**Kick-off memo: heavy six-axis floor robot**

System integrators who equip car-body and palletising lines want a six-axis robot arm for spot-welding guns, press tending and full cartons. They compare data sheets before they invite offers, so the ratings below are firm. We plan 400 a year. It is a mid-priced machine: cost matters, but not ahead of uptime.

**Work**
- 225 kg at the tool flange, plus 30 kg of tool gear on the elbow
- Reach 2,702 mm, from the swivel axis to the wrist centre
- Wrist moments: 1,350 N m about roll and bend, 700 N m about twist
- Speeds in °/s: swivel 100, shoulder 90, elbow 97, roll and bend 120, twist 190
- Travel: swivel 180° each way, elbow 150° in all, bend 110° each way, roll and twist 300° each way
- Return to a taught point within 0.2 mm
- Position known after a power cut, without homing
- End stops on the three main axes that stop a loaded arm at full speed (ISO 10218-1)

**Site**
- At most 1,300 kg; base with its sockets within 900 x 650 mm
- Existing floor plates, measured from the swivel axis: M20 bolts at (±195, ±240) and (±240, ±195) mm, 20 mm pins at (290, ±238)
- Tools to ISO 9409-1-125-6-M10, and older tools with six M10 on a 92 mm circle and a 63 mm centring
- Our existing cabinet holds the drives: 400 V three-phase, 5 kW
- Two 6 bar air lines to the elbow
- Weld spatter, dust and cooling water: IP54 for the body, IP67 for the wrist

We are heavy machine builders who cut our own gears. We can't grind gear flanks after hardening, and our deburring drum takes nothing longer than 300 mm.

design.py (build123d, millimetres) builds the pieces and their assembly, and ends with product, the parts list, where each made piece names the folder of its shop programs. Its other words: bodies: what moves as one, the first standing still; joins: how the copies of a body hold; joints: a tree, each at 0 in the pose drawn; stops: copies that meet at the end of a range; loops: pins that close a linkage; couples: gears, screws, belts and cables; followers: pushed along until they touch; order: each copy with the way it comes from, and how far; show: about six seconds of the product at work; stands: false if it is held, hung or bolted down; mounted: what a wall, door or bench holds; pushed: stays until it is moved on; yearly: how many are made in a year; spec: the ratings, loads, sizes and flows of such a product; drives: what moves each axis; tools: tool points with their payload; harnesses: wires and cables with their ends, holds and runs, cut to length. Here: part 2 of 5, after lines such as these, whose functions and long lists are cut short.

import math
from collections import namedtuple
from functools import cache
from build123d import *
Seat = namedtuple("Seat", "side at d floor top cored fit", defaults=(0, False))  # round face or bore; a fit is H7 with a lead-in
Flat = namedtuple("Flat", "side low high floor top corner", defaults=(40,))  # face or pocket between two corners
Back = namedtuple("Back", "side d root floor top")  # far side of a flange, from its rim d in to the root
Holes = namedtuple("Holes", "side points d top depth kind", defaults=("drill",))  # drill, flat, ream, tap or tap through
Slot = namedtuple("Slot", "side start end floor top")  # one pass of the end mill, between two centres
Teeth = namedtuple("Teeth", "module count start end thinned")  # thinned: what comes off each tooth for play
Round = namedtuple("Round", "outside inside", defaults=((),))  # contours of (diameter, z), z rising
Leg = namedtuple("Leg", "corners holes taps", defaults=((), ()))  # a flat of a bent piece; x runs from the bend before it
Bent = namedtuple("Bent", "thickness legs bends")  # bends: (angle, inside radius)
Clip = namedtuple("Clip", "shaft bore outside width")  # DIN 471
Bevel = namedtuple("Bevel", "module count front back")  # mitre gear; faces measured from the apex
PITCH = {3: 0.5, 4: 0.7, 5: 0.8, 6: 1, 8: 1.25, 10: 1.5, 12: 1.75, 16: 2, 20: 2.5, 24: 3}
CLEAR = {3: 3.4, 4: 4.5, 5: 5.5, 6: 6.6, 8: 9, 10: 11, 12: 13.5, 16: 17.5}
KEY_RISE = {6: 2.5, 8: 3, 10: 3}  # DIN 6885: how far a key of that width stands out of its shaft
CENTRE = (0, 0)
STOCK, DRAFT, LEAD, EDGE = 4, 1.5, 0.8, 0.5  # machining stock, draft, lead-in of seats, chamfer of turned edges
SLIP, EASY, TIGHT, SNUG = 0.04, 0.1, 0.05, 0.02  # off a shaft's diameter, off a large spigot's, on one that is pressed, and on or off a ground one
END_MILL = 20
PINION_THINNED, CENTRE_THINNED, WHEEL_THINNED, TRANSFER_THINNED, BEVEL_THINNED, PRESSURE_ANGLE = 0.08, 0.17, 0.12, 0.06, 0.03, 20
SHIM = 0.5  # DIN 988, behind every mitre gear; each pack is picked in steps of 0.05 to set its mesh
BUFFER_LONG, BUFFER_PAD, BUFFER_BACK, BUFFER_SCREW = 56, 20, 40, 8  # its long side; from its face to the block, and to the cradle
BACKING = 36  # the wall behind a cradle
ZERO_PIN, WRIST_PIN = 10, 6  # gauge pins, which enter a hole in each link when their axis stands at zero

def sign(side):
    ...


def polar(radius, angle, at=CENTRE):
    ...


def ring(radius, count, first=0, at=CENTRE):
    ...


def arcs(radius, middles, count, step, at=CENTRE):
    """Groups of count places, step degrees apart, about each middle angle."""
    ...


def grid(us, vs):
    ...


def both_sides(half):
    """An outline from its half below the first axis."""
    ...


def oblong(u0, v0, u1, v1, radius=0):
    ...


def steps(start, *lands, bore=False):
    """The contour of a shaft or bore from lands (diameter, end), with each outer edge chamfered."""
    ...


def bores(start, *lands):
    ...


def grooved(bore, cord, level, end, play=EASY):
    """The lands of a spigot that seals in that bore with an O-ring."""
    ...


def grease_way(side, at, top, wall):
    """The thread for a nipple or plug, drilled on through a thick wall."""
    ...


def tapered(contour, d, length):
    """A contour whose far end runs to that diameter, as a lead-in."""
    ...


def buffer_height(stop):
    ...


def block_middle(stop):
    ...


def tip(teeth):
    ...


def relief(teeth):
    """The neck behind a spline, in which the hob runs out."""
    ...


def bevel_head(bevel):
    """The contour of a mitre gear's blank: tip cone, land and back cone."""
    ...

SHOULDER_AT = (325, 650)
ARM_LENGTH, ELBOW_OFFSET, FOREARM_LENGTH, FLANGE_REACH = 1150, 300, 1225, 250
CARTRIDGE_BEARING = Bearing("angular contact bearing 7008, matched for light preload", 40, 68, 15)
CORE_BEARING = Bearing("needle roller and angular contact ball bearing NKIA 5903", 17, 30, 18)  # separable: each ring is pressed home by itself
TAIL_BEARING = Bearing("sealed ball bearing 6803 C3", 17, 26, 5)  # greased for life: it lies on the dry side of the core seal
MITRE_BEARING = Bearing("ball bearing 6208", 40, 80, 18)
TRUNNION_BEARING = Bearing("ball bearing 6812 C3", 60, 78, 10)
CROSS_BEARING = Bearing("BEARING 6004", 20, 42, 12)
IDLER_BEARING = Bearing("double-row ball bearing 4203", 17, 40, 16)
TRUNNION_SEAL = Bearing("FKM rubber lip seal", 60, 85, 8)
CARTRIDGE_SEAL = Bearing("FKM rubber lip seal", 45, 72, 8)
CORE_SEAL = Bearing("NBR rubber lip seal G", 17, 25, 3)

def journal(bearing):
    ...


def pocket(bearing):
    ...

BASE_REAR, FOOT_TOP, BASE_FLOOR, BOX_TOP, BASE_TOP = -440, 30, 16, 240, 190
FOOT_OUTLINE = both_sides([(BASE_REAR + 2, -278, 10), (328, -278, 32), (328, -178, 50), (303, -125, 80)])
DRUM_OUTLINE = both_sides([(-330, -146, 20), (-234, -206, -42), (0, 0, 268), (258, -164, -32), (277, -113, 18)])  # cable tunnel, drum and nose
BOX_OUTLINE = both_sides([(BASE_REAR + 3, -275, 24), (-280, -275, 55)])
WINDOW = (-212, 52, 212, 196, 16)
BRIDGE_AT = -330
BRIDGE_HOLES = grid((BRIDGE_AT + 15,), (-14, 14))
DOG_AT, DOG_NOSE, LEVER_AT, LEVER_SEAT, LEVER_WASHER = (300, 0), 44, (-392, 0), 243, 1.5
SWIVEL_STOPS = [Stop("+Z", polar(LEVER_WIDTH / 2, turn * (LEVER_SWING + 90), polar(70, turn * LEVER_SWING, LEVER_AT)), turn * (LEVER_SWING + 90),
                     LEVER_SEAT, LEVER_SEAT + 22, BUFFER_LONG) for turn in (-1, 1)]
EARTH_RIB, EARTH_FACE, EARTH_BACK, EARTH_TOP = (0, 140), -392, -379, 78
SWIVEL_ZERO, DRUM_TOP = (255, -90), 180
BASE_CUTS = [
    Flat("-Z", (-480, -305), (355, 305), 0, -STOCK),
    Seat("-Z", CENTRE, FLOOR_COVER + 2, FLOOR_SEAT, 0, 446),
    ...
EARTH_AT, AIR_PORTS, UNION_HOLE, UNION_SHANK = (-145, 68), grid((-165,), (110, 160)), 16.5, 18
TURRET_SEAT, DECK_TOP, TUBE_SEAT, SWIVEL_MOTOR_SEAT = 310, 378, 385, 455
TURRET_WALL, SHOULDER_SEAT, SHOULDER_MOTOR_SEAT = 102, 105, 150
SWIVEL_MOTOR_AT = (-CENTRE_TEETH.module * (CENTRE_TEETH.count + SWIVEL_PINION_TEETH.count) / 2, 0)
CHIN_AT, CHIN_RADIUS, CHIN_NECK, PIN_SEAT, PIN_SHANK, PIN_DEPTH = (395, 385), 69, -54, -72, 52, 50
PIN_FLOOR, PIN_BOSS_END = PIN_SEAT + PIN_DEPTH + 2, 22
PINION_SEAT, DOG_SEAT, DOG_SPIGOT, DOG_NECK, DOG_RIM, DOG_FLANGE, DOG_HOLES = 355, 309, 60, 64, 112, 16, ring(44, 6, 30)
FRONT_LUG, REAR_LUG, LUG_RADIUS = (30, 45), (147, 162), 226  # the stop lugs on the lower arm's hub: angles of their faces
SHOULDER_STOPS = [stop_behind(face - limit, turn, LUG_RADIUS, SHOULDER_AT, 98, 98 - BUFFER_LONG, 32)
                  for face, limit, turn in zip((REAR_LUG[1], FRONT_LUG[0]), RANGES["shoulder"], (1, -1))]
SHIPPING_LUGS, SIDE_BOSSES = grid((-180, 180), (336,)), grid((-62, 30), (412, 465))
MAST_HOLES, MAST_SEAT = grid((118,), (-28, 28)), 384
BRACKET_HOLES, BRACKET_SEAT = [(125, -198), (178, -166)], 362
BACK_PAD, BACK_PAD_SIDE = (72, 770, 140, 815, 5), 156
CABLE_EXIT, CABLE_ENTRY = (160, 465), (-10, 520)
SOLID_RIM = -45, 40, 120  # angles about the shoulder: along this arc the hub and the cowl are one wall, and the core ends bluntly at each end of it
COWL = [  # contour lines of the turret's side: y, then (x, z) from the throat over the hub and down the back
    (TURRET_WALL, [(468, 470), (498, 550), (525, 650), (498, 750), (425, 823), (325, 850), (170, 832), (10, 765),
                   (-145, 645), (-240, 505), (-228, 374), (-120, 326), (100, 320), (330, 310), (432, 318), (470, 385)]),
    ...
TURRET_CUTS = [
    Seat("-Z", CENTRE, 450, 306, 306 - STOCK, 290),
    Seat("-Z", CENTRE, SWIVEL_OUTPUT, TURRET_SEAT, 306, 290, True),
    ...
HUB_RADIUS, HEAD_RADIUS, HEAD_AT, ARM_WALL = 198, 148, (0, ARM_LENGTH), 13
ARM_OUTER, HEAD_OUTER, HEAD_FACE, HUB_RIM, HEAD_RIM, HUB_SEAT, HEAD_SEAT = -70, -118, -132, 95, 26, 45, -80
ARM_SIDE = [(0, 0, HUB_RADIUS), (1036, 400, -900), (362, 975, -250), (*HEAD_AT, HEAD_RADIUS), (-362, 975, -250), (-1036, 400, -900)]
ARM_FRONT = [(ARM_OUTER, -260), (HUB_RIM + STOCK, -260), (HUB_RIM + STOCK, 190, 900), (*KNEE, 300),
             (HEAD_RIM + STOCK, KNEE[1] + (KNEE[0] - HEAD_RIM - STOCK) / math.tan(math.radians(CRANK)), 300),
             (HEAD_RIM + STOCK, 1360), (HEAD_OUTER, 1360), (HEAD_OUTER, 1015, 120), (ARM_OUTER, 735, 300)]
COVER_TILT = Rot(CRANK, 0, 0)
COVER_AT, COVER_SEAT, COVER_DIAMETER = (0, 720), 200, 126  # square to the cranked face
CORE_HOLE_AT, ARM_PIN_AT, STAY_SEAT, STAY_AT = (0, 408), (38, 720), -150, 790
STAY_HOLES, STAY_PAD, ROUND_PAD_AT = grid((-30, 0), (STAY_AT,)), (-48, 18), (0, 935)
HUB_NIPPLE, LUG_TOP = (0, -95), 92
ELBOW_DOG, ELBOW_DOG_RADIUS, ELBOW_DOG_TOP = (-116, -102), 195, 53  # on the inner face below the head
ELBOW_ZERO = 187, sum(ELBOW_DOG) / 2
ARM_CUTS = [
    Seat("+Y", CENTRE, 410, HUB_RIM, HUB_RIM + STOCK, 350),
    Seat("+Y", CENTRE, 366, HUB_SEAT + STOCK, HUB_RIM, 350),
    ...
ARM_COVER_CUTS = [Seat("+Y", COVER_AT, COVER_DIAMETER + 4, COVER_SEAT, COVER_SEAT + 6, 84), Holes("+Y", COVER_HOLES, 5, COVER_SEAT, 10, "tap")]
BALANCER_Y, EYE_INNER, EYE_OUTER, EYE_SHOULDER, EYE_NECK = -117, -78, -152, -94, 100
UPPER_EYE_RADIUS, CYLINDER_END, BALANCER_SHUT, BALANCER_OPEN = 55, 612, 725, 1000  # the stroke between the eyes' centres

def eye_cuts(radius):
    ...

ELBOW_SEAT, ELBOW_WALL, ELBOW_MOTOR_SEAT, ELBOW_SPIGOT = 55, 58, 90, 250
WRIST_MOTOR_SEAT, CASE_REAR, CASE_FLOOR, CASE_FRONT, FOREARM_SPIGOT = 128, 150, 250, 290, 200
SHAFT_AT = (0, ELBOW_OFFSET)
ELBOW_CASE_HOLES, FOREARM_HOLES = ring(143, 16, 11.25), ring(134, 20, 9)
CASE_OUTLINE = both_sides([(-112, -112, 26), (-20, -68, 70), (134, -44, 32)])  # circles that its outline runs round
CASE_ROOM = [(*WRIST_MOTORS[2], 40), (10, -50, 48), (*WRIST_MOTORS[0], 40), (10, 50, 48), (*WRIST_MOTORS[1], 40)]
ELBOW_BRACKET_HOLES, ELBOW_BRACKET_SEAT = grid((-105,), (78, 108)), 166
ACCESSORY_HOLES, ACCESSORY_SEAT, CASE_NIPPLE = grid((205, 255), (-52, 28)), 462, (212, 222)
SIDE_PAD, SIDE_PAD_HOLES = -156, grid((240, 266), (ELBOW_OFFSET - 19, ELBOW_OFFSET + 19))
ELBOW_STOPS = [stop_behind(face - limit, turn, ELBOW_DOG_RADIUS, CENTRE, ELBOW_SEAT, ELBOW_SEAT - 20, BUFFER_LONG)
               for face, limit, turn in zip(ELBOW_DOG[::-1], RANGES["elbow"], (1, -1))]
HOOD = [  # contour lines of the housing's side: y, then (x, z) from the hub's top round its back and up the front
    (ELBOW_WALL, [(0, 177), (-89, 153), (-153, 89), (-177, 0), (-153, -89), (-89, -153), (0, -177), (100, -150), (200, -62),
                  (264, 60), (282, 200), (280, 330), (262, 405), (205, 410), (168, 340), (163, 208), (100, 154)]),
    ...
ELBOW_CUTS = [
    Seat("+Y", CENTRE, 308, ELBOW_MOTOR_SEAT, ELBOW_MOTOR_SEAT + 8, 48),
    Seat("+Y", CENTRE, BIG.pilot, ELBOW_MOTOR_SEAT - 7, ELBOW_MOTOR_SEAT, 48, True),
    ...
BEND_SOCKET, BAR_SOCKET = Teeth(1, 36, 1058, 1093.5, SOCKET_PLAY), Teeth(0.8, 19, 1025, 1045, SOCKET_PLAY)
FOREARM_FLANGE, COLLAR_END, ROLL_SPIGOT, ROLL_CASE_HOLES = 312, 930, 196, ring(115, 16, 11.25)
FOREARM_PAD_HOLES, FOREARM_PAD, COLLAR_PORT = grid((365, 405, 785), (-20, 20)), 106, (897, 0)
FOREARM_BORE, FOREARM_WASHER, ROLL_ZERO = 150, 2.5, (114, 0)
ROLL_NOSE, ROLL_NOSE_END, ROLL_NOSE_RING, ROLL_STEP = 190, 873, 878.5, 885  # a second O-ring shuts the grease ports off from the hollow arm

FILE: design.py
FOREARM_CUTS = [
    Seat("-X", CENTRE, 220, CASE_FRONT - 6, CASE_FRONT - 13, 140),
    Holes("-X", FOREARM_HOLES, CLEAR[12], CASE_FRONT, 28),
    Back("-X", 298, 242, FOREARM_FLANGE, FOREARM_FLANGE + 10),
    Back("-X", 298, FOREARM_SPIGOT - EASY, CASE_FRONT, CASE_FRONT - 13),
    Seat("+X", CENTRE, 270, COLLAR_END, COLLAR_END + 6, 180),
    Seat("+X", CENTRE, ROLL_SPIGOT, ROLL_STEP - 1, COLLAR_END, 180, True),
    Seat("+X", CENTRE, ROLL_NOSE, ROLL_NOSE_END - 1, ROLL_STEP - 1, 180, True),
    Holes("+X", ROLL_CASE_HOLES, 8, COLLAR_END, 28, "tap"),
    Holes("+X", [ROLL_ZERO], WRIST_PIN, COLLAR_END, 10, "ream"),
    Flat("+Z", (335, -80), (450, 80), FOREARM_PAD, FOREARM_PAD + STOCK),
    Flat("+Z", (720, -80), (808, 80), FOREARM_PAD, FOREARM_PAD + STOCK),
    Holes("+Z", FOREARM_PAD_HOLES, 8, FOREARM_PAD, 12, "tap"),
    Holes("+Z", [COLLAR_PORT], 20, 127, 4, "flat"),
    Holes("+Z", [COLLAR_PORT], 10, 123, 26, "tap through"),
    Holes("-Z", [COLLAR_PORT], 10, -126, 29, "tap through"),  # grease outlet
]

# ---------------------------------------------------------------- Wrist, from its centre
ROLL_FACE, WRIST_FLANGE, WRIST_RADIUS, CARTRIDGE_SEAT = -222, -197, 108, 88
CARTRIDGE_SHOULDER, CARTRIDGE_GRIP, CARTRIDGE_END = 216, 80, -ROLL_FACE - 0.2  # its pressed land takes the mitres' moment; its flange stays clear of the reducer
BEND_FACE, DISC_SEAT, NOSE_SIDE, NOSE_END = -84, -64, 66, 58
ROLL_OUTPUT, BEND_OUTPUT, BEND_SPIGOT, TWIST_SPIGOT, TWIST_OUTPUT = 196, 188, 208, 120, 168
ROLL_OUTPUT_HOLES, BEND_OUTPUT_HOLES = arcs(89, (180,), 7, 16) + arcs(89, (-55, 55), 3, 23), arcs(82, (0,), 6, 14) + arcs(82, (-117, 117), 3, 13)
NECK_PLUG, MITRE_PLUG = (-110, 0), (108, 5)  # grease outlets
WRIST_PAD, WRIST_PAD_HOLES, BEND_ZERO, MITRE_SEAT = 122, grid((-211,), (-18, 18)), (-157, 0), 48
TWIST_ZERO, ROCKER_PAD = (143, 228), 93  # pins in the rocking body's side and in the flange's rim take a slotted gauge
WRIST_BASE_CUTS = [
    Seat("-X", CENTRE, 264, ROLL_FACE - 3, ROLL_FACE - 9, 78),
    Seat("-X", CENTRE, ROLL_OUTPUT, ROLL_FACE, ROLL_FACE - 3, 78, True),
    Seat("-X", CENTRE, 104, -CARTRIDGE_SHOULDER, ROLL_FACE, 78),
    Seat("-X", CENTRE, CARTRIDGE_SEAT, CARTRIDGE_GRIP + 4 - CARTRIDGE_SHOULDER, -CARTRIDGE_SHOULDER, 78, True),
    Holes("-X", ROLL_OUTPUT_HOLES, CLEAR[10], ROLL_FACE, 31),
    Holes("-X", [ROLL_ZERO], WRIST_PIN, ROLL_FACE - 3, 34, "ream"),
    Back("-X", 256, 160, WRIST_FLANGE, WRIST_FLANGE + 10),
    Seat("-Y", CENTRE, 232, BEND_FACE - 4, BEND_FACE - 10, 70),
    Seat("-Y", CENTRE, BEND_OUTPUT, BEND_FACE, BEND_FACE - 4, 70, True),
    Seat("-Y", CENTRE, MITRE_BEARING.outside, 4 - MITRE_SEAT, BEND_FACE, 70, True),
    Holes("-Y", [BEND_ZERO], WRIST_PIN, -67, 12, "ream"),
    Holes("-Y", BEND_OUTPUT_HOLES, CLEAR[10], BEND_FACE, 24),
    Seat("+Y", CENTRE, 130, NOSE_SIDE, NOSE_SIDE + 5, 66),
    Seat("+Y", CENTRE, TRUNNION_SEAL.outside, 57, NOSE_SIDE, 66, True),
    Seat("+Y", CENTRE, pocket(TRUNNION_BEARING), 46, 57, 66, True),
    Holes("+Y", BEND_OUTPUT_HOLES, 18, DISC_SEAT + 6, 6, "flat"),
    Holes("+Y", [NECK_PLUG], 10, NOSE_SIDE, 26, "tap through"),
    Flat("+Y", (-255, -75), (-170, 75), WRIST_PAD, WRIST_PAD + STOCK),
    Holes("+Y", WRIST_PAD_HOLES, 6, WRIST_PAD, 10, "tap"),
    Seat("+X", CENTRE, 90, NOSE_END, NOSE_END + 6, 52),
    Seat("+X", CENTRE, 62, NOSE_END - 8, NOSE_END, 52, True),
]
CHEEK_SEAT, CHEEK_INNER, GEAR_CHEEK_INNER, GEAR_FLOOR, LID_SEAT, TWIST_SEAT = -122, -92, 70, 88, 118, 156
COVER_RADIUS, COVER_INNER, COVER_RIM, COVER_CROWN = 135, -142, -158, -178
TRANSFER_TEETH, SHANK, SLEEVE_SEAT, SLEEVE_RING, SLEEVE_TOP = Teeth(2, 28, 97, 113, TRANSFER_THINNED), 20, 62, 78, 94
IDLER_AT, TRANSFER_AT = ((k * TRANSFER_TEETH.module * TRANSFER_TEETH.count, 0) for k in (1, 2))
SLEEVE_HOLES, IDLER_SPIGOT = arcs(39, (90, 270), 2, 40), 30
SLEEVE_SCREWS, IDLER_SCREWS = ([(x + u, v) for x, _ in places for u, v in SLEEVE_HOLES] for places in ((CENTRE, TRANSFER_AT), (IDLER_AT,)))
BEND_COVER_HOLES, BEND_CASE_HOLES = ring(121, 16), arcs(121, (180,), 12, 22.5)
DRIVER_WAY = polar(82, 48)  # under the lid; turning the body brings it over each screw of the bend reducer's output
TWIST_CASE_HOLES = arcs(98, (42, 138, 222, 318), 3, 9)
LID_OUTLINE = both_sides([(-70, -34, 14), (-26, -80, 14), (56, -87, 40), (TWIST_SEAT - 1, -76, 12)])
LID_HOLES = both_sides([(-56, -28), (48, -74), (143, -64)])
LID_CROWN, LID_PLUGS, LID_TAPS = LID_SEAT + 20, grid((36,), (-14, 14)), [(90, -45), (67, 45), (-11, 56)]
LID_TOP, LID_BOSS = LID_CROWN + 2, [(*at, 12) for at in LID_PLUGS]
ROCKER_CUTS = [
    Flat("-Y", (-165, -165), (195, 165), CHEEK_SEAT, CHEEK_SEAT - STOCK),
    Seat("-Y", CENTRE, BEND_SPIGOT, CHEEK_INNER + 0.5, CHEEK_SEAT, 196, True),
    Holes("-Y", BEND_COVER_HOLES, 8, CHEEK_SEAT, 19, "tap"),
    Holes("-Y", BEND_CASE_HOLES, CLEAR[8], CHEEK_SEAT, 30),
    Holes("-Y", [BEND_ZERO], WRIST_PIN, CHEEK_INNER - 16, 17, "ream"),
    Flat("+Y", (-105, -120), (195, 120), LID_SEAT, LID_SEAT + STOCK),
    Flat("+Y", (-38, -48), (147, 48), GEAR_FLOOR, LID_SEAT, 12),
    Seat("+Y", CENTRE, SLEEVE_SEAT, GEAR_CHEEK_INNER - 0.5, GEAR_FLOOR, 0, True),
    Seat("+Y", TRANSFER_AT, SLEEVE_SEAT, 34, GEAR_FLOOR, 52, True),
    Seat("+Y", IDLER_AT, IDLER_SPIGOT, GEAR_FLOOR - 10, GEAR_FLOOR, 0, True),
    Holes("+Y", [DRIVER_WAY], 12, LID_SEAT, LID_SEAT - GEAR_CHEEK_INNER),
    Holes("+Y", SLEEVE_SCREWS + IDLER_SCREWS, 5, GEAR_FLOOR, 12, "tap"),
    Holes("+Y", LID_HOLES, 6, LID_SEAT, 13, "tap"),
    Holes("+Y", BEND_CASE_HOLES, 18, CHEEK_INNER, 2, "flat"),
    Flat("+X", (-155, -125), (150, 125), TWIST_SEAT, TWIST_SEAT + 7),
    Seat("+X", CENTRE, TWIST_SPIGOT, TWIST_SEAT - 6, TWIST_SEAT, 0, True),
    Seat("+X", CENTRE, 56, 126, TWIST_SEAT - 6, 46),
    Holes("+X", TWIST_CASE_HOLES, 8, TWIST_SEAT, 16, "tap"),
    Holes("+Z", [MITRE_PLUG], 20, 74, 36, "flat"),
    Holes("+Z", [MITRE_PLUG], 10, 38, 12, "tap through"),
    Holes("+Z", [(TWIST_ZERO[0], -40)], WRIST_PIN, ROCKER_PAD, 10, "ream"),
]
LID_CUTS = [
    Flat("-Y", (-100, -115), (185, 115), LID_SEAT, LID_SEAT - 3),
    Holes("-Y", LID_HOLES, CLEAR[6], LID_SEAT, 20),
    *(Seat("-Y", at, 34, LID_SEAT + 7, LID_SEAT) for at in (CENTRE, TRANSFER_AT)),
    Holes("+Y", LID_HOLES, 28, LID_TOP, 13, "flat"),
    *(cut for at in LID_PLUGS for cut in grease_way("+Y", at, LID_TOP, LID_TOP - LID_SEAT)),
    Holes("+Y", LID_TAPS, 5, LID_CROWN, 8, "tap"),
]
BEND_COVER = Round(
    [(184, COVER_CROWN), (194, COVER_CROWN + 2), (199, COVER_CROWN + 7), (202, COVER_RIM), (266, COVER_RIM), (270, COVER_RIM + 2), (270, COVER_INNER)],
    [(0, COVER_CROWN + 10), (176, COVER_CROWN + 10), *bores(COVER_CROWN + 10, (176, COVER_INNER - 6), (BEND_SPIGOT, COVER_INNER))[2:]])
BEND_COVER_CUTS = [Holes("-Z", BEND_COVER_HOLES, 15, COVER_RIM, 7, "flat"), Holes("-Z", BEND_COVER_HOLES, CLEAR[8], COVER_RIM + 7, 9),
                   Holes("-Z", [CENTRE], 10, COVER_CROWN, 10, "tap through"), Holes("-Z", ring(121, 1, 101.25), 6, COVER_RIM, 8, "tap")]
FLANGE_SEAT, FLANGE_SCREW_SEAT, FLANGE_SCREW_HOLES, FLANGE_SPIGOT = 218, 233, arcs(76, (110, 230, 350), 5, 12), 160 - SLIP
TOOL_FLANGE = Round([(192, 213), (198, 216), (198, 239), (192, 242), (FLANGE_SPIGOT, 242), (FLANGE_SPIGOT, 249), (158, FLANGE_REACH)],
                    bores(213, (TWIST_OUTPUT, FLANGE_SEAT), (40, 238), (63, FLANGE_REACH)))
TOOL_FLANGE_CUTS = [
    Holes("+Z", FLANGE_SCREW_HOLES, 14, FLANGE_REACH, FLANGE_REACH - FLANGE_SCREW_SEAT, "flat"),
    Holes("+Z", FLANGE_SCREW_HOLES, CLEAR[8], FLANGE_SCREW_SEAT, FLANGE_SCREW_SEAT - FLANGE_SEAT),
    Holes("+Z", ring(62.5, 6, 20) + ring(46, 6, 50), 10, FLANGE_REACH, 14, "tap"),
    Holes("+Z", ring(62.5, 1, 50), 10, FLANGE_REACH, 12, "ream"),
    Holes("+Z", ring(46, 2, 80), 9, FLANGE_REACH, 8, "ream"),
    Holes("+Y", [(0, TWIST_ZERO[1])], WRIST_PIN, 99, 10, "ream"),
]
LARGE_BEVEL, SMALL_BEVEL = Bevel(4, 18, 28, 42), Bevel(3, 16, 18, 27)
BEND_STUB, TWIST_STUB = BEND_SOCKET._replace(start=143, end=165), BAR_SOCKET._replace(start=180, end=206)
CORE_CLIP = IDLER_CLIP = Clip(17, 16.2, 19.8, 1)
CARTRIDGE_ROWS, CROSS_ROWS, CORE_ROW, TAIL_ROW = (46, 100), (36, 82), 29, 160  # where the bearings start
NUT_SEAT, NUT_THREAD = CARTRIDGE_ROWS[1] + CARTRIDGE_BEARING.width, (40, 1.5, 117.5, 131)  # diameter, pitch, start, end
CORE_END, TAIL_END = CORE_ROW + CORE_BEARING.width, TAIL_ROW + TAIL_BEARING.width
BEND_INPUT_AT, TWIST_INPUT_AT = 82, 36  # the reducers' input shafts


def mitre_shaft(bevel, *lands):
    return bevel_head(bevel) + [(lands[0][0], bevel.back)] + steps(bevel.back, *lands)[2:]


def spacer(bearing, outside, rows):
    """Stands between two inner rings, so that their nut or screw doesn't load the balls. It is ground to the length between the outer rings' shoulders."""
    start = rows[0] + bearing.width
    return Round(steps(start, (outside, rows[1])), [(bearing.bore + 0.2, z) for z in (start, rows[1])])


def flats(half):
    """Trims a flange on the gear case's floor, so that three stand side by side, and drills it."""
    return [*(Flat("+Z", (u, -48), (u + 60 - half, 48), GEAR_FLOOR - 0.5, SLEEVE_TOP, 12) for u in (half, -60)), Holes("+Z", SLEEVE_HOLES, CLEAR[5], SLEEVE_TOP, 6)]


BEND_INPUT_BEVEL = Round(  # the shoulder at the thread's end stops the bend tube toward the front
    tapered(mitre_shaft(LARGE_BEVEL, (50, CARTRIDGE_ROWS[0] - SHIM), (journal(CARTRIDGE_BEARING), NUT_SEAT - 1.5), (37.7, NUT_THREAD[2]), (NUT_THREAD[0], NUT_THREAD[3]),
                        (relief(BEND_STUB), BEND_STUB.start), (tip(BEND_STUB), BEND_STUB.end)), 33, 3),
    bores(LARGE_BEVEL.front, (pocket(CORE_BEARING), CORE_END), (CORE_SEAL.outside, CORE_END + 4), (22, TAIL_ROW), (TAIL_BEARING.outside, TAIL_END)))
TWIST_INPUT_BEVEL = Round(  # its pointed nose finds the bar's funnel from 5 off centre
    tapered(mitre_shaft(SMALL_BEVEL, (24, CORE_ROW - SHIM), (journal(CORE_BEARING), TAIL_END + SHIM), (CORE_CLIP.bore, TAIL_END + SHIM + 1.1), (16.9, 170),
                        (relief(TWIST_STUB), TWIST_STUB.start), (tip(TWIST_STUB), TWIST_STUB.end)), 9, 7))
BEND_BEVEL = Round(mitre_shaft(LARGE_BEVEL, (50, MITRE_SEAT), (journal(MITRE_BEARING), MITRE_SEAT + 19), (32, BEND_INPUT_AT - SHIM), (SHANK + SNUG, 118)))
CROSS_BEVEL = Round(mitre_shaft(SMALL_BEVEL, (28, CROSS_ROWS[0] - SHIM), (journal(CROSS_BEARING), 112.5)))
TWIST_BEVEL = Round(mitre_shaft(SMALL_BEVEL, (28, TWIST_INPUT_AT - SHIM), (SHANK + SNUG, 72)))
CARTRIDGE_SPACER, CROSS_SPACER = spacer(CARTRIDGE_BEARING, 48, CARTRIDGE_ROWS), spacer(CROSS_BEARING, 27, CROSS_ROWS)
KEY, KEY_LENGTH, BEND_KEY_AT, CROSS_KEY_AT, TWIST_KEY_AT = 6, 16, 102, 103, 56
CROSS_BEVEL_CUTS = [Holes("+Z", [CENTRE], 6, 112.5, 14, "tap")]
CARTRIDGE = Round(steps(46, (78, CARTRIDGE_SHOULDER - CARTRIDGE_GRIP), (CARTRIDGE_SEAT + TIGHT, CARTRIDGE_SHOULDER), (102, CARTRIDGE_END)),
                  bores(46, (CARTRIDGE_BEARING.outside, 61), (61, CARTRIDGE_ROWS[1]), (CARTRIDGE_BEARING.outside, NUT_SEAT + 1), (70, 213), (CARTRIDGE_SEAL.outside, CARTRIDGE_END)))
BEVEL_SLEEVE = Round(steps(36, (TRUNNION_BEARING.bore, 68), *grooved(SLEEVE_SEAT, 2, SLEEVE_RING, GEAR_FLOOR, SLIP), (92, SLEEVE_TOP)),
                     bores(36, (CROSS_BEARING.outside, 48), (36, CROSS_ROWS[1]), (CROSS_BEARING.outside, SLEEVE_TOP)))
SLEEVE_CUTS, IDLER_PIN_CUTS = flats(32), flats(23)
TRANSFER_GEAR = Round(steps(SLEEVE_TOP, (25, TRANSFER_TEETH.start), (tip(TRANSFER_TEETH), TRANSFER_TEETH.end)), bores(SLEEVE_TOP, (SHANK, TRANSFER_TEETH.end)))
IDLER_GEAR = Round(steps(95, (48, 97), (tip(TRANSFER_TEETH), 113)), bores(95, (35, 97), (pocket(IDLER_BEARING), 113)))
IDLER_PIN = Round(steps(GEAR_FLOOR - 9, (IDLER_SPIGOT - 0.01, GEAR_FLOOR), (92, SLEEVE_TOP), (23, 97), (IDLER_BEARING.bore, 113), (IDLER_CLIP.bore, 114.1), (16.9, 116.5)))

# ---------------------------------------------------------------- Cable brackets
SLEEVE_Y, SLEEVE_RADIUS, SADDLE_SPAN, AIR_TAB_AT = -232, 24, 38, 134
SHEET, SHEET_BEND, STAY, STAY_BEND = 6, 8, 8, 10  # thickness and bend radius of the short brackets, and of the two that reach far
MAST_CLAMP, TURRET_CLAMP, ARM_CLAMPS, ELBOW_CLAMP = (53, 480), (172, 437), grid((-30,), (374, 826)), (-105, 122)  # (x, z)
BOND_TIE = -160  # a hole near the guide's edge takes the tie of the arm's earth wire
ELBOW_CLAMP_TILT = 35  # it points at the elbow's axis, so that the sleeve bends evenly both ways
SADDLE = Bent(2, [Leg([(0, -18, 4), (18, -18), (18, 18), (0, 18, 4)], [(8, 0, CLEAR[6])]), Leg(oblong(0, -18, 20, 18)), Leg(oblong(0, -18, 20, 18)),
                  Leg([(0, -18), (18, -18, 4), (18, 18, 4), (0, 18)], [(10, 0, CLEAR[6])])], [(90, 2), (-180, SLEEVE_RADIUS), (90, 2)])
TURRET_BRACKET = Bent(SHEET, [
    Leg([(34, 108, 8), (98, 108), (98, 232), (50, 232, 20), (0, 196, 8), (0, 160, 8)], [(-150 - y, x, CLEAR[8]) for x, y in BRACKET_HOLES]),
    Leg([(0, 108), (77, 108, 20), (133, 172, 20), (109, 232, 12), (0, 232)],
        taps=[(z - BRACKET_SEAT - SHEET - SHEET_BEND, x, 6) for x, z in ring(SADDLE_SPAN, 2, 135, TURRET_CLAMP)]),
], [(90, SHEET_BEND)])
MAST = Bent(SHEET, [
    Leg([(12, -48, 8), (59, -48), (59, 48), (12, 48, 8)], [(150 - x, y, CLEAR[8]) for x, y in MAST_HOLES]),
    Leg(oblong(0, -48, 186, 48), taps=[(MAST_CLAMP[1] - MAST_SEAT - SHEET - SHEET_BEND, y, 6) for y in (-SADDLE_SPAN, SADDLE_SPAN)]),
    Leg([(0, -48), (85, -48, 10), (85, 48, 10), (0, 48)]),
], [(90, SHEET_BEND), (-55, SHEET_BEND)])
GUIDE = Bent(STAY, [
    Leg([(0, -36, 8), (206, -36), (206, 36), (0, 36, 8)], [*((16 - y, 0, CLEAR[10]) for y, _ in STAY_HOLES), (16 - BOND_TIE, 22, CLEAR[8])]),
    Leg([(0, -36), (62, -36, 12), (62, -100, 8), (166, -100, 8), (166, 528, 8), (62, 528, 8), (62, 36, 12), (0, 36)],
        taps=[(x - STAY_SEAT - STAY_BEND + side, STAY_AT - z, 6) for x, z in ARM_CLAMPS for side in (-SADDLE_SPAN, SADDLE_SPAN)]),
], [(90, STAY_BEND)])
ELBOW_BRACKET = Bent(STAY, [
    Leg([(0, -33, 8), (30, -33, 4), (36, -25, 4), (43, -25), (43, 25), (36, 25, 4), (30, 33, 4), (0, 33, 8)], [(16.5, y, UNION_HOLE) for y in (-16, 16)]),
    Leg([(0, -25), (260, -25, 20), (295, -48, 20), (324, -48), (324, 48), (295, 48, 20), (260, 25, 20), (0, 25)],
        [(AIR_TAB_AT - y, 0, CLEAR[8]) for _, y in ELBOW_BRACKET_HOLES]),
    Leg([(0, -48), (78, -48, 8), (78, -22, 8), (30, 48, 8), (0, 48)],
        taps=[(ELBOW_BRACKET_SEAT - STAY_BEND - z, y, 6) for y, z in ring(SADDLE_SPAN, 2, ELBOW_CLAMP_TILT, (0, ELBOW_CLAMP[1]))]),
], [(90, STAY_BEND), (-90, STAY_BEND)])
TIE_BRIDGE = Bent(SHEET, [
    Leg([(0, -26, 5), (40, -26), (40, 26), (0, 26, 5)], taps=[(x - BRIDGE_AT, y, 6) for x, y in BRIDGE_HOLES]),
    Leg(oblong(0, -26, 24, 26)),
    Leg([(0, -26), (24, -26, 5), (34, -12, 5), (74, -12, 5), (74, 12, 5), (34, 12, 5), (24, 26, 5), (0, 26)]),
], [(90, SHEET_BEND), (-90, SHEET_BEND)])


# ---------------------------------------------------------------- Sketches and features
def point(side, at, level):
    place = list(at)
    place.insert("XYZ".index(side[1]), level)
    return Vector(*place)


def plane(side, level=0, at=CENTRE):
    """The work plane that faces that side."""
    return Plane(point(side, at, level), x_dir=point(side, (1, 0), 0), z_dir=point(side, CENTRE, sign(side)))


def on(side, level=0, at=CENTRE, turn=0):
    return plane(side, level, at).location * Rot(0, 0, turn)


def closed(bends):
    """The face inside a chain of corners (one point) and arcs (three), joined by lines."""
    edges = []
    for here, following in zip(bends, bends[1:] + bends[:1]):
        if len(here) == 3:
            edges.append(Edge.make_three_point_arc(*here))
        if (following[0] - here[-1]).length > 1e-6:
            edges.append(Edge.make_line(here[-1], following[0]))
    return Face(Wire(edges))


def outline(corners):
    """A polygon of (u, v) or (u, v, corner radius)."""
    points, bends = [Vector(c[0], c[1]) for c in corners], []
    for k, (here, corner) in enumerate(zip(points, corners)):
        if len(corner) < 3 or not corner[2]:
            bends.append([here])
            continue
        back, ahead = (points[k - 1] - here).normalized(), (points[(k + 1) % len(points)] - here).normalized()
        half = math.acos(back.dot(ahead)) / 2
        run, sag = corner[2] / math.tan(half), corner[2] / math.sin(half) - corner[2]
        bends.append([here + back * run, here + (back + ahead).normalized() * sag, here + ahead * run])
    return closed(bends)


def belt(circles, inset=0):
    """The outline of a belt laid anticlockwise round circles (u, v, radius); it passes outside those of negative radius."""
    circles = [(u, v, r - inset) for u, v, r in circles]
    normals = [math.degrees(math.atan2(b[1] - a[1], b[0] - a[0]) - math.acos((a[2] - b[2]) / math.dist(a[:2], b[:2])))
               for a, b in zip(circles, circles[1:] + circles[:1])]
    bends = []
    for k, (u, v, r) in enumerate(circles):
        sweep = (normals[k] - normals[k - 1]) % math.copysign(360, r)
        bends.append([Vector(*polar(r, normals[k - 1] + sweep * part, (u, v))) for part in (0, 0.5, 1)])
    return closed(bends)


def contour(y, points, inset=0):
    """A smooth closed line through anticlockwise points (x, z) at that y."""
    moved = []
    for before, here, after in zip(points[-1:] + points, points, points[1:] + points[:1]):
        moved.append(Vector(here[0], y, here[1]) + Vector(before[1] - after[1], 0, after[0] - before[0]).normalized() * inset)
    return Face(Wire([Edge.make_spline(moved, periodic=True, parameters=list(range(len(moved) + 1)))]))


def spun(axis, section, at=CENTRE):
    """A body of revolution from corners (radius, level) about a line along X, Y or Z."""
    return on("+" + axis, 0, at) * Solid.revolve(Plane.XZ * outline(section), 360, Axis.Z)


def rod(axis, d, start, end, at=CENTRE):
    return Solid.make_cylinder(d / 2, abs(end - start), plane("+" + axis, min(start, end), at))


def boss(axis, d, root, end, at=CENTRE):
    """A round boss, d across at its end, with draft."""
    return spun(axis, [(0, root), (d / 2 + abs(end - root) * math.tan(math.radians(2)), root), (d / 2, end), (0, end)], at)


def block(base, sketch, height, edge=0, draft=DRAFT):
    """A drafted extrusion whose far edges are rounded."""
    with BuildPart() as body:
        extrude(base * sketch, height, dir=base.z_dir, taper=draft)
        if edge:
            fillet(body.faces().sort_by(Axis(base.origin, base.z_dir * height))[-1].edges(), edge)
    return body.part


def slab(sketch, start, end, edge=0, draft=DRAFT):
    """A block from an outline in (x, z), narrowing from y = start to y = end."""
    return block(plane("-Y", start), sketch, start - end, edge, draft) if end < start else block(plane("+Y", start), sketch.mirror(Plane.XZ), end - start, edge, draft)


def flange(axis, d, start, end):
    """A disc that stands across the parting z = 0, where it is thickest; its faces lean in by the draft."""
    lean = d * math.tan(math.radians(1.2))
    wedge = outline([(start, 0), (start + lean, -d), (end - lean, -d), (end, 0), (end - lean, d), (start + lean, d)])
    with BuildPart() as disc:
        add(rod(axis, d, start - 1, end + 1))
        extrude((Plane.XZ if axis == "X" else Plane.YZ) * wedge, d, both=True, mode=Mode.INTERSECT)
    return disc.part


def hole_section(cut):
    """Corners (radius, height over the mouth) of a drilled, counterbored, reamed or tapped hole."""
    r, depth = cut.d / 2, cut.depth
    section = [(0, 0.01), (r, 0.01), (r, -depth)]
    if cut.kind in ("tap", "ream"):
        core, end = ((cut.d - PITCH[cut.d]) / 2, depth + 2 * PITCH[cut.d]) if cut.kind == "tap" else (r - 0.15, depth + 1)
        return section + [(core, -depth), (core, -end), (0, -end - core * math.tan(math.radians(20)))]
    return section + [(0, -depth)]


def removed(cut):
    """The bodies that a machined feature takes away."""
    if isinstance(cut, Holes):
        hole = spun("Z", hole_section(cut))
        return [on(cut.side, cut.top, at) * hole for at in cut.points]
    if isinstance(cut, Back):
        return [spun(cut.side[1], oblong(cut.root / 2, cut.floor, cut.d / 2 + 5, cut.top))]
    depth = abs(cut.top - cut.floor)
    if isinstance(cut, Slot):
        bed = plane(cut.side, cut.floor)
        ends = [bed.to_local_coords(point(cut.side, at, cut.floor)) for at in (cut.start, cut.end)]
        return [bed.location * Solid.extrude(belt([(end.X, end.Y, END_MILL / 2) for end in ends]), (0, 0, depth + 0.2))]
    if isinstance(cut, Flat):
        middle, (u, v) = [(a + b) / 2 for a, b in zip(cut.low, cut.high)], [(b - a) / 2 for a, b in zip(cut.low, cut.high)]
        return [on(cut.side, cut.floor, middle) * Solid.extrude(outline(oblong(-u, -v, u, v, cut.corner)), (0, 0, depth + 0.2))]
    r = cut.d / 2
    mouth = [(r, depth - LEAD), (r + LEAD + 0.2, depth + 0.2)] if cut.fit else [(r, depth + 0.2)]
    return [on(cut.side, cut.floor, cut.at) * spun("Z", [(0, 0), (r, 0), *mouth, (0, depth + 0.2)])]


def machine(cuts):
    for cut in cuts:
        add(removed(cut), mode=Mode.SUBTRACT, clean=False)


def turned(shape):
    """Revolves the section between a piece's outer and inner contours."""
    inside = list(shape.inside)
    if not inside or inside[0][0] == 0:
        inside.insert(0, (0, shape.outside[0][1]))
    if inside[-1][0] == 0:
        inside.append((0, shape.outside[-1][1]))
    revolve(Plane.XZ * outline([(d / 2, z) for d, z in shape.outside + inside[::-1]]), Axis.Z)


def half_tooth(module, count, radius, backlash):
    """Half the angle that an involute tooth spans at that radius."""
    pitch_radius, pressure = module * count / 2, math.radians(PRESSURE_ANGLE)
    roll = math.acos(min(1, pitch_radius * math.cos(pressure) / radius))
    return math.degrees((math.pi * module / 2 - backlash) / (2 * pitch_radius) + math.tan(pressure) - pressure - math.tan(roll) + roll)


def flanks(teeth, hub=False):
    """Three points on each flank of a gear or spline, or of the grooves in a splined hub."""
    module, count = teeth[:2]
    radii = [module * (count / 2 + height) for height in ((-0.9, 0.1, 1.15) if hub else (-1.25, 0, 1.02))]
    angles = [half_tooth(module, count, radius, 0 if hub else teeth.thinned) for radius in radii]
    return [[polar(radius, 360 * k / count + side * angle) for radius, angle in zip(radii, angles)][::-side] for k in range(count) for side in (-1, 1)]


def hobbed(teeth):
    gaps = Face(Wire.make_circle(tip(teeth) / 2 + 1), [closed([[Vector(*p) for p in flank] for flank in flanks(teeth)]).outer_wire()])
    extrude(Plane.XY.offset(teeth.start) * gaps, teeth.end - teeth.start, dir=(0, 0, 1), mode=Mode.SUBTRACT)


def splined(teeth, start, end):
    grooves = closed([[Vector(*p) for p in flank] for flank in flanks(teeth, hub=True)])
    extrude(Plane.XY.offset(start) * grooves, end - start, dir=(0, 0, 1), mode=Mode.SUBTRACT)


def keyway_top(shaft, key):
    return shaft / 2 + KEY_RISE[key] + 0.3


def keyway(shaft, key, start, end):
    extrude(Plane.XY.offset(start) * outline(oblong(0, -key / 2, keyway_top(shaft, key), key / 2)), end - start, mode=Mode.SUBTRACT)


def key_plane(level):
    """The floor of the key seat in a mitre gear's shank."""
    return Plane((SHANK / 2 + KEY_RISE[KEY] - KEY, 0, level), x_dir=(0, 0, 1), z_dir=(1, 0, 0))


def key_seat(level):
    with BuildSketch(key_plane(level)) as slot:
        SlotOverall(KEY_LENGTH, KEY)
    extrude(slot.sketch, KEY, mode=Mode.SUBTRACT)


def bevel_flank(bevel, side):
    """One flank of the tooth gap on +x, as an arc on the back cone's tangent plane."""
    count, slant = bevel.count * math.sqrt(2), math.sqrt(0.5)
    distance, points = bevel.module * count / 2, []
    for height in (-1, 0, 1):
        radius = distance + height * bevel.module
        up, across = polar(radius, 180 / count - half_tooth(bevel.module, count, radius, BEVEL_THINNED))
        points.append(Vector(up * slant, side * across, (2 * distance - up) * slant))
    return points


def bevel_teeth(bevel):
    sections = [closed([[p * size for p in bevel_flank(bevel, side)][::side] for side in (1, -1)]).outer_wire() for size in (0.6, 1.1)]
    gap = Solid.make_loft(sections, ruled=True)
    add([gap.rotate(Axis.Z, 360 * k / bevel.count) for k in range(bevel.count)], mode=Mode.SUBTRACT)


def leg_length(leg):
    return max(corner[0] for corner in leg.corners)


def leg_root(leg):
    """From where to where a leg hangs on the bend before it."""
    return sorted(corner[1] for corner in leg.corners if corner[0] == 0)


def bend_centre(sheet, angle, radius):
    return radius + sheet.thickness if angle > 0 else -radius


def leg_places(sheet):
    places = [Location()]
    for leg, bend in zip(sheet.legs, sheet.bends):
        centre = bend_centre(sheet, *bend)
        places.append(places[-1] * Pos(leg_length(leg), 0, centre) * Rot(0, -bend[0], 0) * Pos(0, 0, -centre))
    return places


def folded(sheet):
    """Extrudes each leg of a bent piece, and revolves the bend before it."""
    for leg, place, bend in zip(sheet.legs, leg_places(sheet), [None, *sheet.bends]):
        if bend:
            low, high = leg_root(leg)
            hinge = Axis((0, 0, bend_centre(sheet, *bend)), (0, bend[0], 0)).located(place)
            revolve(place * (Plane.YZ * outline(oblong(low, 0, high, sheet.thickness))), hinge, abs(bend[0]))
        extrude(place * outline(leg.corners), sheet.thickness)
        for x, y, d in [*leg.holes, *leg.taps]:
            add(place * rod("Z", d, 0, sheet.thickness, (x, y)), mode=Mode.SUBTRACT)

def blend(part, body, radius):
    """Adds a body to a casting, with a fillet all along the line where they meet."""
    before = part.part
    add(body)
    fillet(new_edges(before, body, combined=part.part), radius)


def lug(faces, inside, outside, at=CENTRE):
    """The outline of a stop lug between two radial faces."""
    return outline([(*polar(radius, angle, at), 4) for radius, angle in ((inside, faces[0]), (outside, faces[0]), (outside, faces[1]), (inside, faces[1]))])


def cradle_outline(stop, start, margin):
    half, end = stop.width / 2 + margin, BUFFER_BACK + buffer_height(stop) + 9 + margin
    return outline([(*polar(v, stop.away + 90, polar(u, stop.away, stop.at)), radius) for u, v, radius in oblong(start, -half, end, half, 5)])


def cradle(stop, wall):
    """The cradle that backs a buffer and the bed that it stands on, both with stock."""
    parts = [(cradle_outline(stop, BUFFER_BACK - STOCK, 1), stop.top, 3), (cradle_outline(stop, BUFFER_PAD + 2, -1), stop.floor + 2 * sign(stop.side), 0)]
    return [block(plane("+Z", wall), face, top - wall, edge) if stop.side == "+Z" else slab(face, wall, top, edge) for face, top, edge in parts]


def backing(stop, wall):
    """Thickens the wall behind a cradle."""
    return slab(cradle_outline(stop, BUFFER_PAD - 6, 1), wall, wall + BACKING, 3)


# ---------------------------------------------------------------- Castings: the skin, the cored room with its prints, the machining
@cache
def base_skin():
    with BuildPart() as skin:
        extrude(plane("+Z", -STOCK) * outline(oblong(-500, -350, 400, 350)), FOOT_TOP + STOCK)
        blend(skin, block(plane("+Z", 10), belt(DRUM_OUTLINE), DRUM_TOP - 10, 11), 14)
        untrimmed, foot = skin.part, block(plane("+Z", -STOCK), outline(FOOT_OUTLINE), BASE_TOP)
        add(foot, mode=Mode.INTERSECT)
        fillet([edge for edge in new_edges(untrimmed, foot, combined=skin.part) if edge.center().Z > 0], 8)
        add(spun("Z", [(0, 170), (251, 170), (250, BASE_TOP + STOCK), (0, BASE_TOP + STOCK)]))
        add(block(plane("+Z", 10), outline(BOX_OUTLINE), BOX_TOP - 10, 16))  # connector box
        add(block(plane("+Z", -STOCK), outline(oblong(BASE_REAR - 6, -250, BASE_REAR + 24, 250, 10)), 228, 3, 1.1))  # pad for the connector plate
        add([boss("Z", 38, BOX_TOP - 2, LEVER_SEAT + STOCK, LEVER_AT), *(body for stop in SWIVEL_STOPS for body in cradle(stop, BOX_TOP - 2))])
    return skin.part


@cache
def base_room():
    with BuildPart() as room:
        add(spun("Z", [(0, -50), (223, -50), (226, -STOCK), (226, BASE_FLOOR), (250, BASE_FLOOR, 12), (247, 155), (201, 155),
                       (201, BASE_TOP + STOCK), (198, 240), (0, 240)]))
        add(block(plane("+Z", BASE_FLOOR), outline(oblong(150, -116, 279, 116, 14)), 146, 8))
        add(block(plane("+Z", BASE_FLOOR), outline(oblong(-330, -148, -150, 148, 14)), 146, 8))
        add(block(plane("+Z", BASE_FLOOR), outline(both_sides([(BASE_REAR + 20, -259, 14), (-296, -259, 40)])), 208, 8))
        add(spun("Z", [(201, 148), (249, 140, 4), (251, 170), (201, 170)]), mode=Mode.SUBTRACT)  # ring that takes the reducer's screws
        add([boss("Z", 36, BOX_TOP, 210, at) for at in (LEVER_AT, *map(block_middle, SWIVEL_STOPS))], mode=Mode.SUBTRACT)
        extrude(outline(oblong(EARTH_FACE - 2, EARTH_RIB[0], EARTH_BACK, EARTH_RIB[1], 2)), EARTH_TOP, mode=Mode.SUBTRACT)
        extrude(plane("+X", BASE_REAR - 60) * outline(oblong(*WINDOW)), 95)
    return room.part


def make_base():
    with BuildPart() as base:
        add(base_skin())
        add(base_room(), mode=Mode.SUBTRACT)
        machine(BASE_CUTS)
    return base.part


@cache
def turret_skin():
    x = SWIVEL_MOTOR_AT[0]
    with BuildPart() as skin:
        loft([contour(*line) for line in COWL])
        add(slab(outline(oblong(274, 815, 376, 894, 6)), 158, 180, 3))  # sensor bracket
        add(slab(outline(oblong(266, 812, 384, 852, 6)), 140, 190, 3))  # its foot
        add(spun("Y", [(0, 154), (161, 154, 8), (166, 280), (0, 280)], SHOULDER_AT), mode=Mode.SUBTRACT)  # motor recess
        add(boss("Y", 330, 110, 95, SHOULDER_AT))
        add(block(plane("+Z", 313), belt([(0, 0, 256), (345, 0, 42), (345, 80, 42)]), 39, 8))  # deck
        add(spun("Z", [(0, 302), (216, 302), (218, 320), (206, 345), (188, DECK_TOP, 16), (76, DECK_TOP), (74, TUBE_SEAT + STOCK), (0, TUBE_SEAT + STOCK)]))
        add(spun("Z", [(0, 308), (66, 308, 6), (72, 385), (88, 400, 10), (88, 430), (0, 430)], SWIVEL_MOTOR_AT))  # motor pedestal
        add(block(plane("-Z", SWIVEL_MOTOR_SEAT - 2), outline(oblong(x - 94, -112, x + 94, 94, 22)), 32, 6))
        add(block(plane("+Z", SWIVEL_MOTOR_SEAT - 3), outline(oblong(x - 91, -91, x + 91, 80, 19)), STOCK + 3))
        add(spun("Y", [(0, PIN_SEAT - STOCK), (CHIN_RADIUS - 11, PIN_SEAT - STOCK), (CHIN_RADIUS - 10, CHIN_NECK, 2), (CHIN_RADIUS - 2, CHIN_NECK, 4),
                       (CHIN_RADIUS + 1, 110), (0, 110)], CHIN_AT))
        add(boss("Y", PIN_SHANK - 12, PIN_SEAT - 2 * STOCK, PIN_FLOOR - 2, CHIN_AT), mode=Mode.SUBTRACT)
        add([boss("Y", 40, -140, -236, at) for at in SHIPPING_LUGS] + [boss("Y", 40, 150, 254, at) for at in SHIPPING_LUGS])
        add([spun("Y", [(0, 230), (20, 230), (19, 253.8), (12.5, 253.8, 4), (12, 262), (0, 262)], at) for at in SIDE_BOSSES])
        add(slab(outline(oblong(*BACK_PAD)), TURRET_WALL, BACK_PAD_SIDE, 4))
        add([boss("Z", 28, 370, MAST_SEAT + STOCK, at) for at in MAST_HOLES] + [boss("Z", 26, 340, BRACKET_SEAT + STOCK, at) for at in BRACKET_HOLES])
        add(boss("Z", DOG_RIM + 4, 320, DOG_SEAT - STOCK, DOG_AT))
        add([body for stop in SHOULDER_STOPS for body in (*cradle(stop, TURRET_WALL), backing(stop, TURRET_WALL))])
    return skin.part


@cache
def turret_room():
    with BuildPart() as room:
        loft([contour(y, points, inset) for (_, points), y, inset in zip(COWL, (116, 144, 183, 216, 240), (16, 15, 13, 8, 3))])
        add(rod("Y", 364, 100, 270, SHOULDER_AT), mode=Mode.SUBTRACT)
        add(slab(outline([SHOULDER_AT, *(polar(400, angle, SHOULDER_AT) for angle in SOLID_RIM)]), 270, 100), mode=Mode.SUBTRACT)
        extrude(plane("+Z", 300) * outline(oblong(-300, 90, 215, 280)), 68, mode=Mode.SUBTRACT)
        add([boss("Y", 26, 250, 230, at) for at in SIDE_BOSSES], mode=Mode.SUBTRACT)
        add([backing(stop, TURRET_WALL) for stop in SHOULDER_STOPS], mode=Mode.SUBTRACT)
        add(boss("Y", 150, 125, 50, CABLE_ENTRY))
        add(boss("Y", 68, 200, 300, CABLE_EXIT))
        add(spun("Y", [(0, PIN_BOSS_END), (20, PIN_BOSS_END, 4), (22, -4, 6), (46, -4, 14), (50, 140), (0, 140)], CHIN_AT))
    return room.part


@cache
def turret_gear_room():
    with BuildPart() as room:
        add(spun("Z", [(0, 280), (148, 280), (148, 354, 5), (50, 354), (50, 420), (0, 420)]))
        add(spun("Z", [(0, 317), (44, 317, 3), (44, PINION_SEAT + 21), (51, PINION_SEAT + 21, 2), (52, 480), (0, 480)], SWIVEL_MOTOR_AT))
    return room.part


def shaft_way(at, start, end):
    """The cored hole for a reducer's input shaft."""
    return rod("Y", 61, start, end, at)


def make_turret():
    with BuildPart() as turret:
        add(turret_skin())
        add([turret_room(), turret_gear_room(), shaft_way(SHOULDER_AT, 60, 190)], mode=Mode.SUBTRACT)
        machine(TURRET_CUTS)
    return turret.part


def arm_body(wall, outer_edge, inner_edge):
    """The arm's side view, drafted both ways from y = 0, cut to its cranked front view, with the long edges rounded."""
    halves = []
    for end, edge in ((-140, outer_edge), (110, inner_edge)):
        with BuildPart() as half:
            add(slab(belt(ARM_SIDE, wall), 0, end))
            front = [(y - math.copysign(wall, y), *rest) for y, *rest in ARM_FRONT]
            extrude(Plane.YZ * outline(front), 250, both=True, mode=Mode.INTERSECT)
            fillet([e for e in half.edges() if min(abs(v.Y) for v in e.vertices()) > 1 and not (e.geom_type == GeomType.LINE and abs((e % 0).X) > 0.99)], edge)
        halves.append(half.part)
    return halves


@cache
def arm_skin():
    with BuildPart() as skin:
        add(arm_body(0, 24, 14))
        add(spun("Y", [(0, HEAD_FACE), (124, HEAD_FACE, 10), (131, HEAD_OUTER, 30), (142, HEAD_OUTER + 16), (0, HEAD_OUTER + 16)], HEAD_AT))
        add(boss("Y", 96, -60, PIN_SEAT - STOCK, ARM_PIN_AT))
        pad = outline(oblong(STAY_SEAT - STOCK, STAY_AT - 28, -105, STAY_AT + 28, 8))
        add([slab(pad, 0, y, 4) for y in STAY_PAD])
        add(spun("X", [(0, 104), (27, 104), (22, 120, 2), (0, 120)], ROUND_PAD_AT))  # round pad under the head
        add([slab(lug(faces, 180, LUG_RADIUS + 14), 0, LUG_TOP, 2, 1.1) for faces in (FRONT_LUG, REAR_LUG)])
        add(slab(lug(ELBOW_DOG, ELBOW_DOG_RADIUS - BUFFER_LONG / 2, ELBOW_DOG_RADIUS + BUFFER_LONG / 2, HEAD_AT), HEAD_RIM - 4, ELBOW_DOG_TOP, 2))
        add(spun("Y", [(0, -48), (148, -48, 10), (151, HUB_SEAT + STOCK), (177, HUB_SEAT + STOCK), (179, 110), (0, 110)]), mode=Mode.SUBTRACT)
        add(spun("Y", [(0, HEAD_SEAT + 6), (130, HEAD_SEAT + 6, 4), (133.5, 40), (0, 40)], HEAD_AT), mode=Mode.SUBTRACT)
    return skin.part


@cache
def arm_room():
    with BuildPart() as room:
        add(arm_body(ARM_WALL, 12, 6))
        add([rod("Y", 2 * HUB_RADIUS + 4, -150, 120), rod("Y", 2 * HEAD_RADIUS + 4, -150, 120, HEAD_AT)], mode=Mode.SUBTRACT)
        x, z = ARM_PIN_AT
        add([boss("Y", 84, -90, PIN_FLOOR + 8, ARM_PIN_AT), boss("Y", 44, -90, PIN_BOSS_END, ARM_PIN_AT)], mode=Mode.SUBTRACT)
        rib = outline([(-125, z - 170), (-60, z - 170), (-16, z - 40), (-16, z + 40), (-90, z + 170), (-125, z + 170)])
        extrude(Plane.YZ.offset(x) * rib, 7, both=True, mode=Mode.SUBTRACT)  # spreads the pin's moment along the wall
        add(slab(outline(oblong(x, z - 7, 160, z + 7)), -90, -16), mode=Mode.SUBTRACT)
        add(COVER_TILT * boss("Y", 136, COVER_SEAT + 10, COVER_SEAT - 17, COVER_AT), mode=Mode.SUBTRACT)
        hollow = outline(oblong(STAY_SEAT + 27, STAY_AT - 17, -95, STAY_AT + 17, 6))  # both pads are cored out from behind, so that they freeze with the wall
        add([slab(hollow, 0, y - math.copysign(11, y), 4) for y in STAY_PAD])
        add(spun("X", [(0, 95), (30, 95), (19, 107, 6), (0, 107)], ROUND_PAD_AT))
        add(boss("Y", 104, -40, -130, CORE_HOLE_AT))
        add(boss("Y", 86, 20, 130, (0, 744)))
    return room.part


def make_lower_arm():
    with BuildPart() as arm:
        add(arm_skin())
        add(arm_room(), mode=Mode.SUBTRACT)
        machine(ARM_CUTS)
        add([COVER_TILT * body for cut in ARM_COVER_CUTS for body in removed(cut)], mode=Mode.SUBTRACT)
    return arm.part


@cache
def eye_skin(radius):
    with BuildPart() as skin:
        add(spun("Y", [(0, EYE_OUTER - STOCK), (radius - 1, EYE_OUTER - STOCK), (radius, BALANCER_Y), (radius - 1, EYE_INNER + STOCK), (0, EYE_INNER + STOCK)]))
        with BuildSketch(plane("+Z", 20, (0, BALANCER_Y))):
            Ellipse(radius - 10, 33)
        with BuildSketch(plane("+Z", EYE_NECK + STOCK + 2, (0, BALANCER_Y))):
            Ellipse(radius - 24, 30)
        loft()
        roof = [(BALANCER_Y + y, EYE_NECK + STOCK + z) for y, z in ((-40, -0.5), (0, 1), (40, -0.5), (40, 9), (-40, 9))]  # draft on the neck's end
        extrude(Plane.YZ * outline(roof), radius, both=True, mode=Mode.SUBTRACT)
    return skin.part


def eye_room():
    return rod("Y", 64, EYE_OUTER - 30, EYE_INNER + 30)


def balancer_eye(radius):
    with BuildPart() as eye:
        add(eye_skin(radius))
        add(eye_room(), mode=Mode.SUBTRACT)
        machine(eye_cuts(radius))
    return eye.part


def make_lower_eye():
    return balancer_eye(CHIN_RADIUS)


def make_upper_eye():
    return balancer_eye(UPPER_EYE_RADIUS)


@cache
def elbow_skin():
    front = [(*polar(12, math.degrees(math.atan2(z, y))), 137) for y, z, _ in CASE_OUTLINE]
    with BuildPart() as skin:
        loft([contour(*line) for line in HOOD])
        loft([plane("+X", CASE_REAR - STOCK, SHAFT_AT) * belt(CASE_OUTLINE), plane("+X", 270, SHAFT_AT) * belt(front)])  # gear case
        add(spun("X", [(0, 256), (153, 256, 8), (153, CASE_FRONT + STOCK), (0, CASE_FRONT + STOCK)], SHAFT_AT))
        add(block(plane("+Z", 410), outline(oblong(186, -72, 274, 48, 14)), ACCESSORY_SEAT + STOCK - 410))
        add(slab(outline(oblong(-132, 90, -78, ELBOW_BRACKET_SEAT + STOCK, 6)), ELBOW_WALL, 126, 3))
        add(boss("Y", 30, -100, -148, CASE_NIPPLE))
        add(boss("Y", 320, 65, ELBOW_SEAT - STOCK))
        add(slab(outline(oblong(228, ELBOW_OFFSET - 34, 278, ELBOW_OFFSET + 34, 8)), -120, SIDE_PAD - STOCK))
        add(slab(outline(oblong(240, 232, 276, 270, 10)), 100, 194, 4))  # lug on the hood
        add([body for stop in ELBOW_STOPS for body in (*cradle(stop, ELBOW_WALL), backing(stop, ELBOW_WALL))])
        foot = [(-180, ELBOW_WALL), (-178.5, ELBOW_WALL + 60), (-200, ELBOW_WALL + 60), (-200, ELBOW_WALL - 60), (-178.5, ELBOW_WALL - 60)]
        extrude(outline(foot), 170, mode=Mode.SUBTRACT)  # a flat on the rear cradle, to stand on in the fixture
        add(slab(belt([(*polar(150, ELBOW_ZERO[1]), 26), (*polar(*ELBOW_ZERO), 14)]), ELBOW_WALL, ELBOW_WALL + 20, 3))  # ear for the gauge pin
        add(spun("Y", [(0, ELBOW_MOTOR_SEAT + STOCK), (155, ELBOW_MOTOR_SEAT + STOCK, 3), (158.5, 220), (0, 220)]), mode=Mode.SUBTRACT)  # motor recess
    return skin.part


@cache
def elbow_gear_room():
    with BuildPart() as room:
        add(block(plane("+X", 110, SHAFT_AT), belt(CASE_ROOM), CASE_FLOOR - 110, 5, 0))
        add(rod("X", 90, 240, 335, SHAFT_AT))
    return room.part


@cache
def elbow_room():
    with BuildPart() as room:
        add(slab(belt([(192, 5, 14), (216, 70, 20), (228, 124, 18), (160, 122, 18)]), 72, 166, 10))
        add(slab(outline(oblong(184, 110, 244, 218, 20)), 96, 160, 12))
        add(boss("Y", 42, 80, 20, (196, 84)))
    return room.part


def make_elbow_housing():
    with BuildPart() as housing:
        add(elbow_skin())
        add([elbow_gear_room(), elbow_room(), shaft_way(CENTRE, 20, 130)], mode=Mode.SUBTRACT)
        machine(ELBOW_CUTS)
    return housing.part
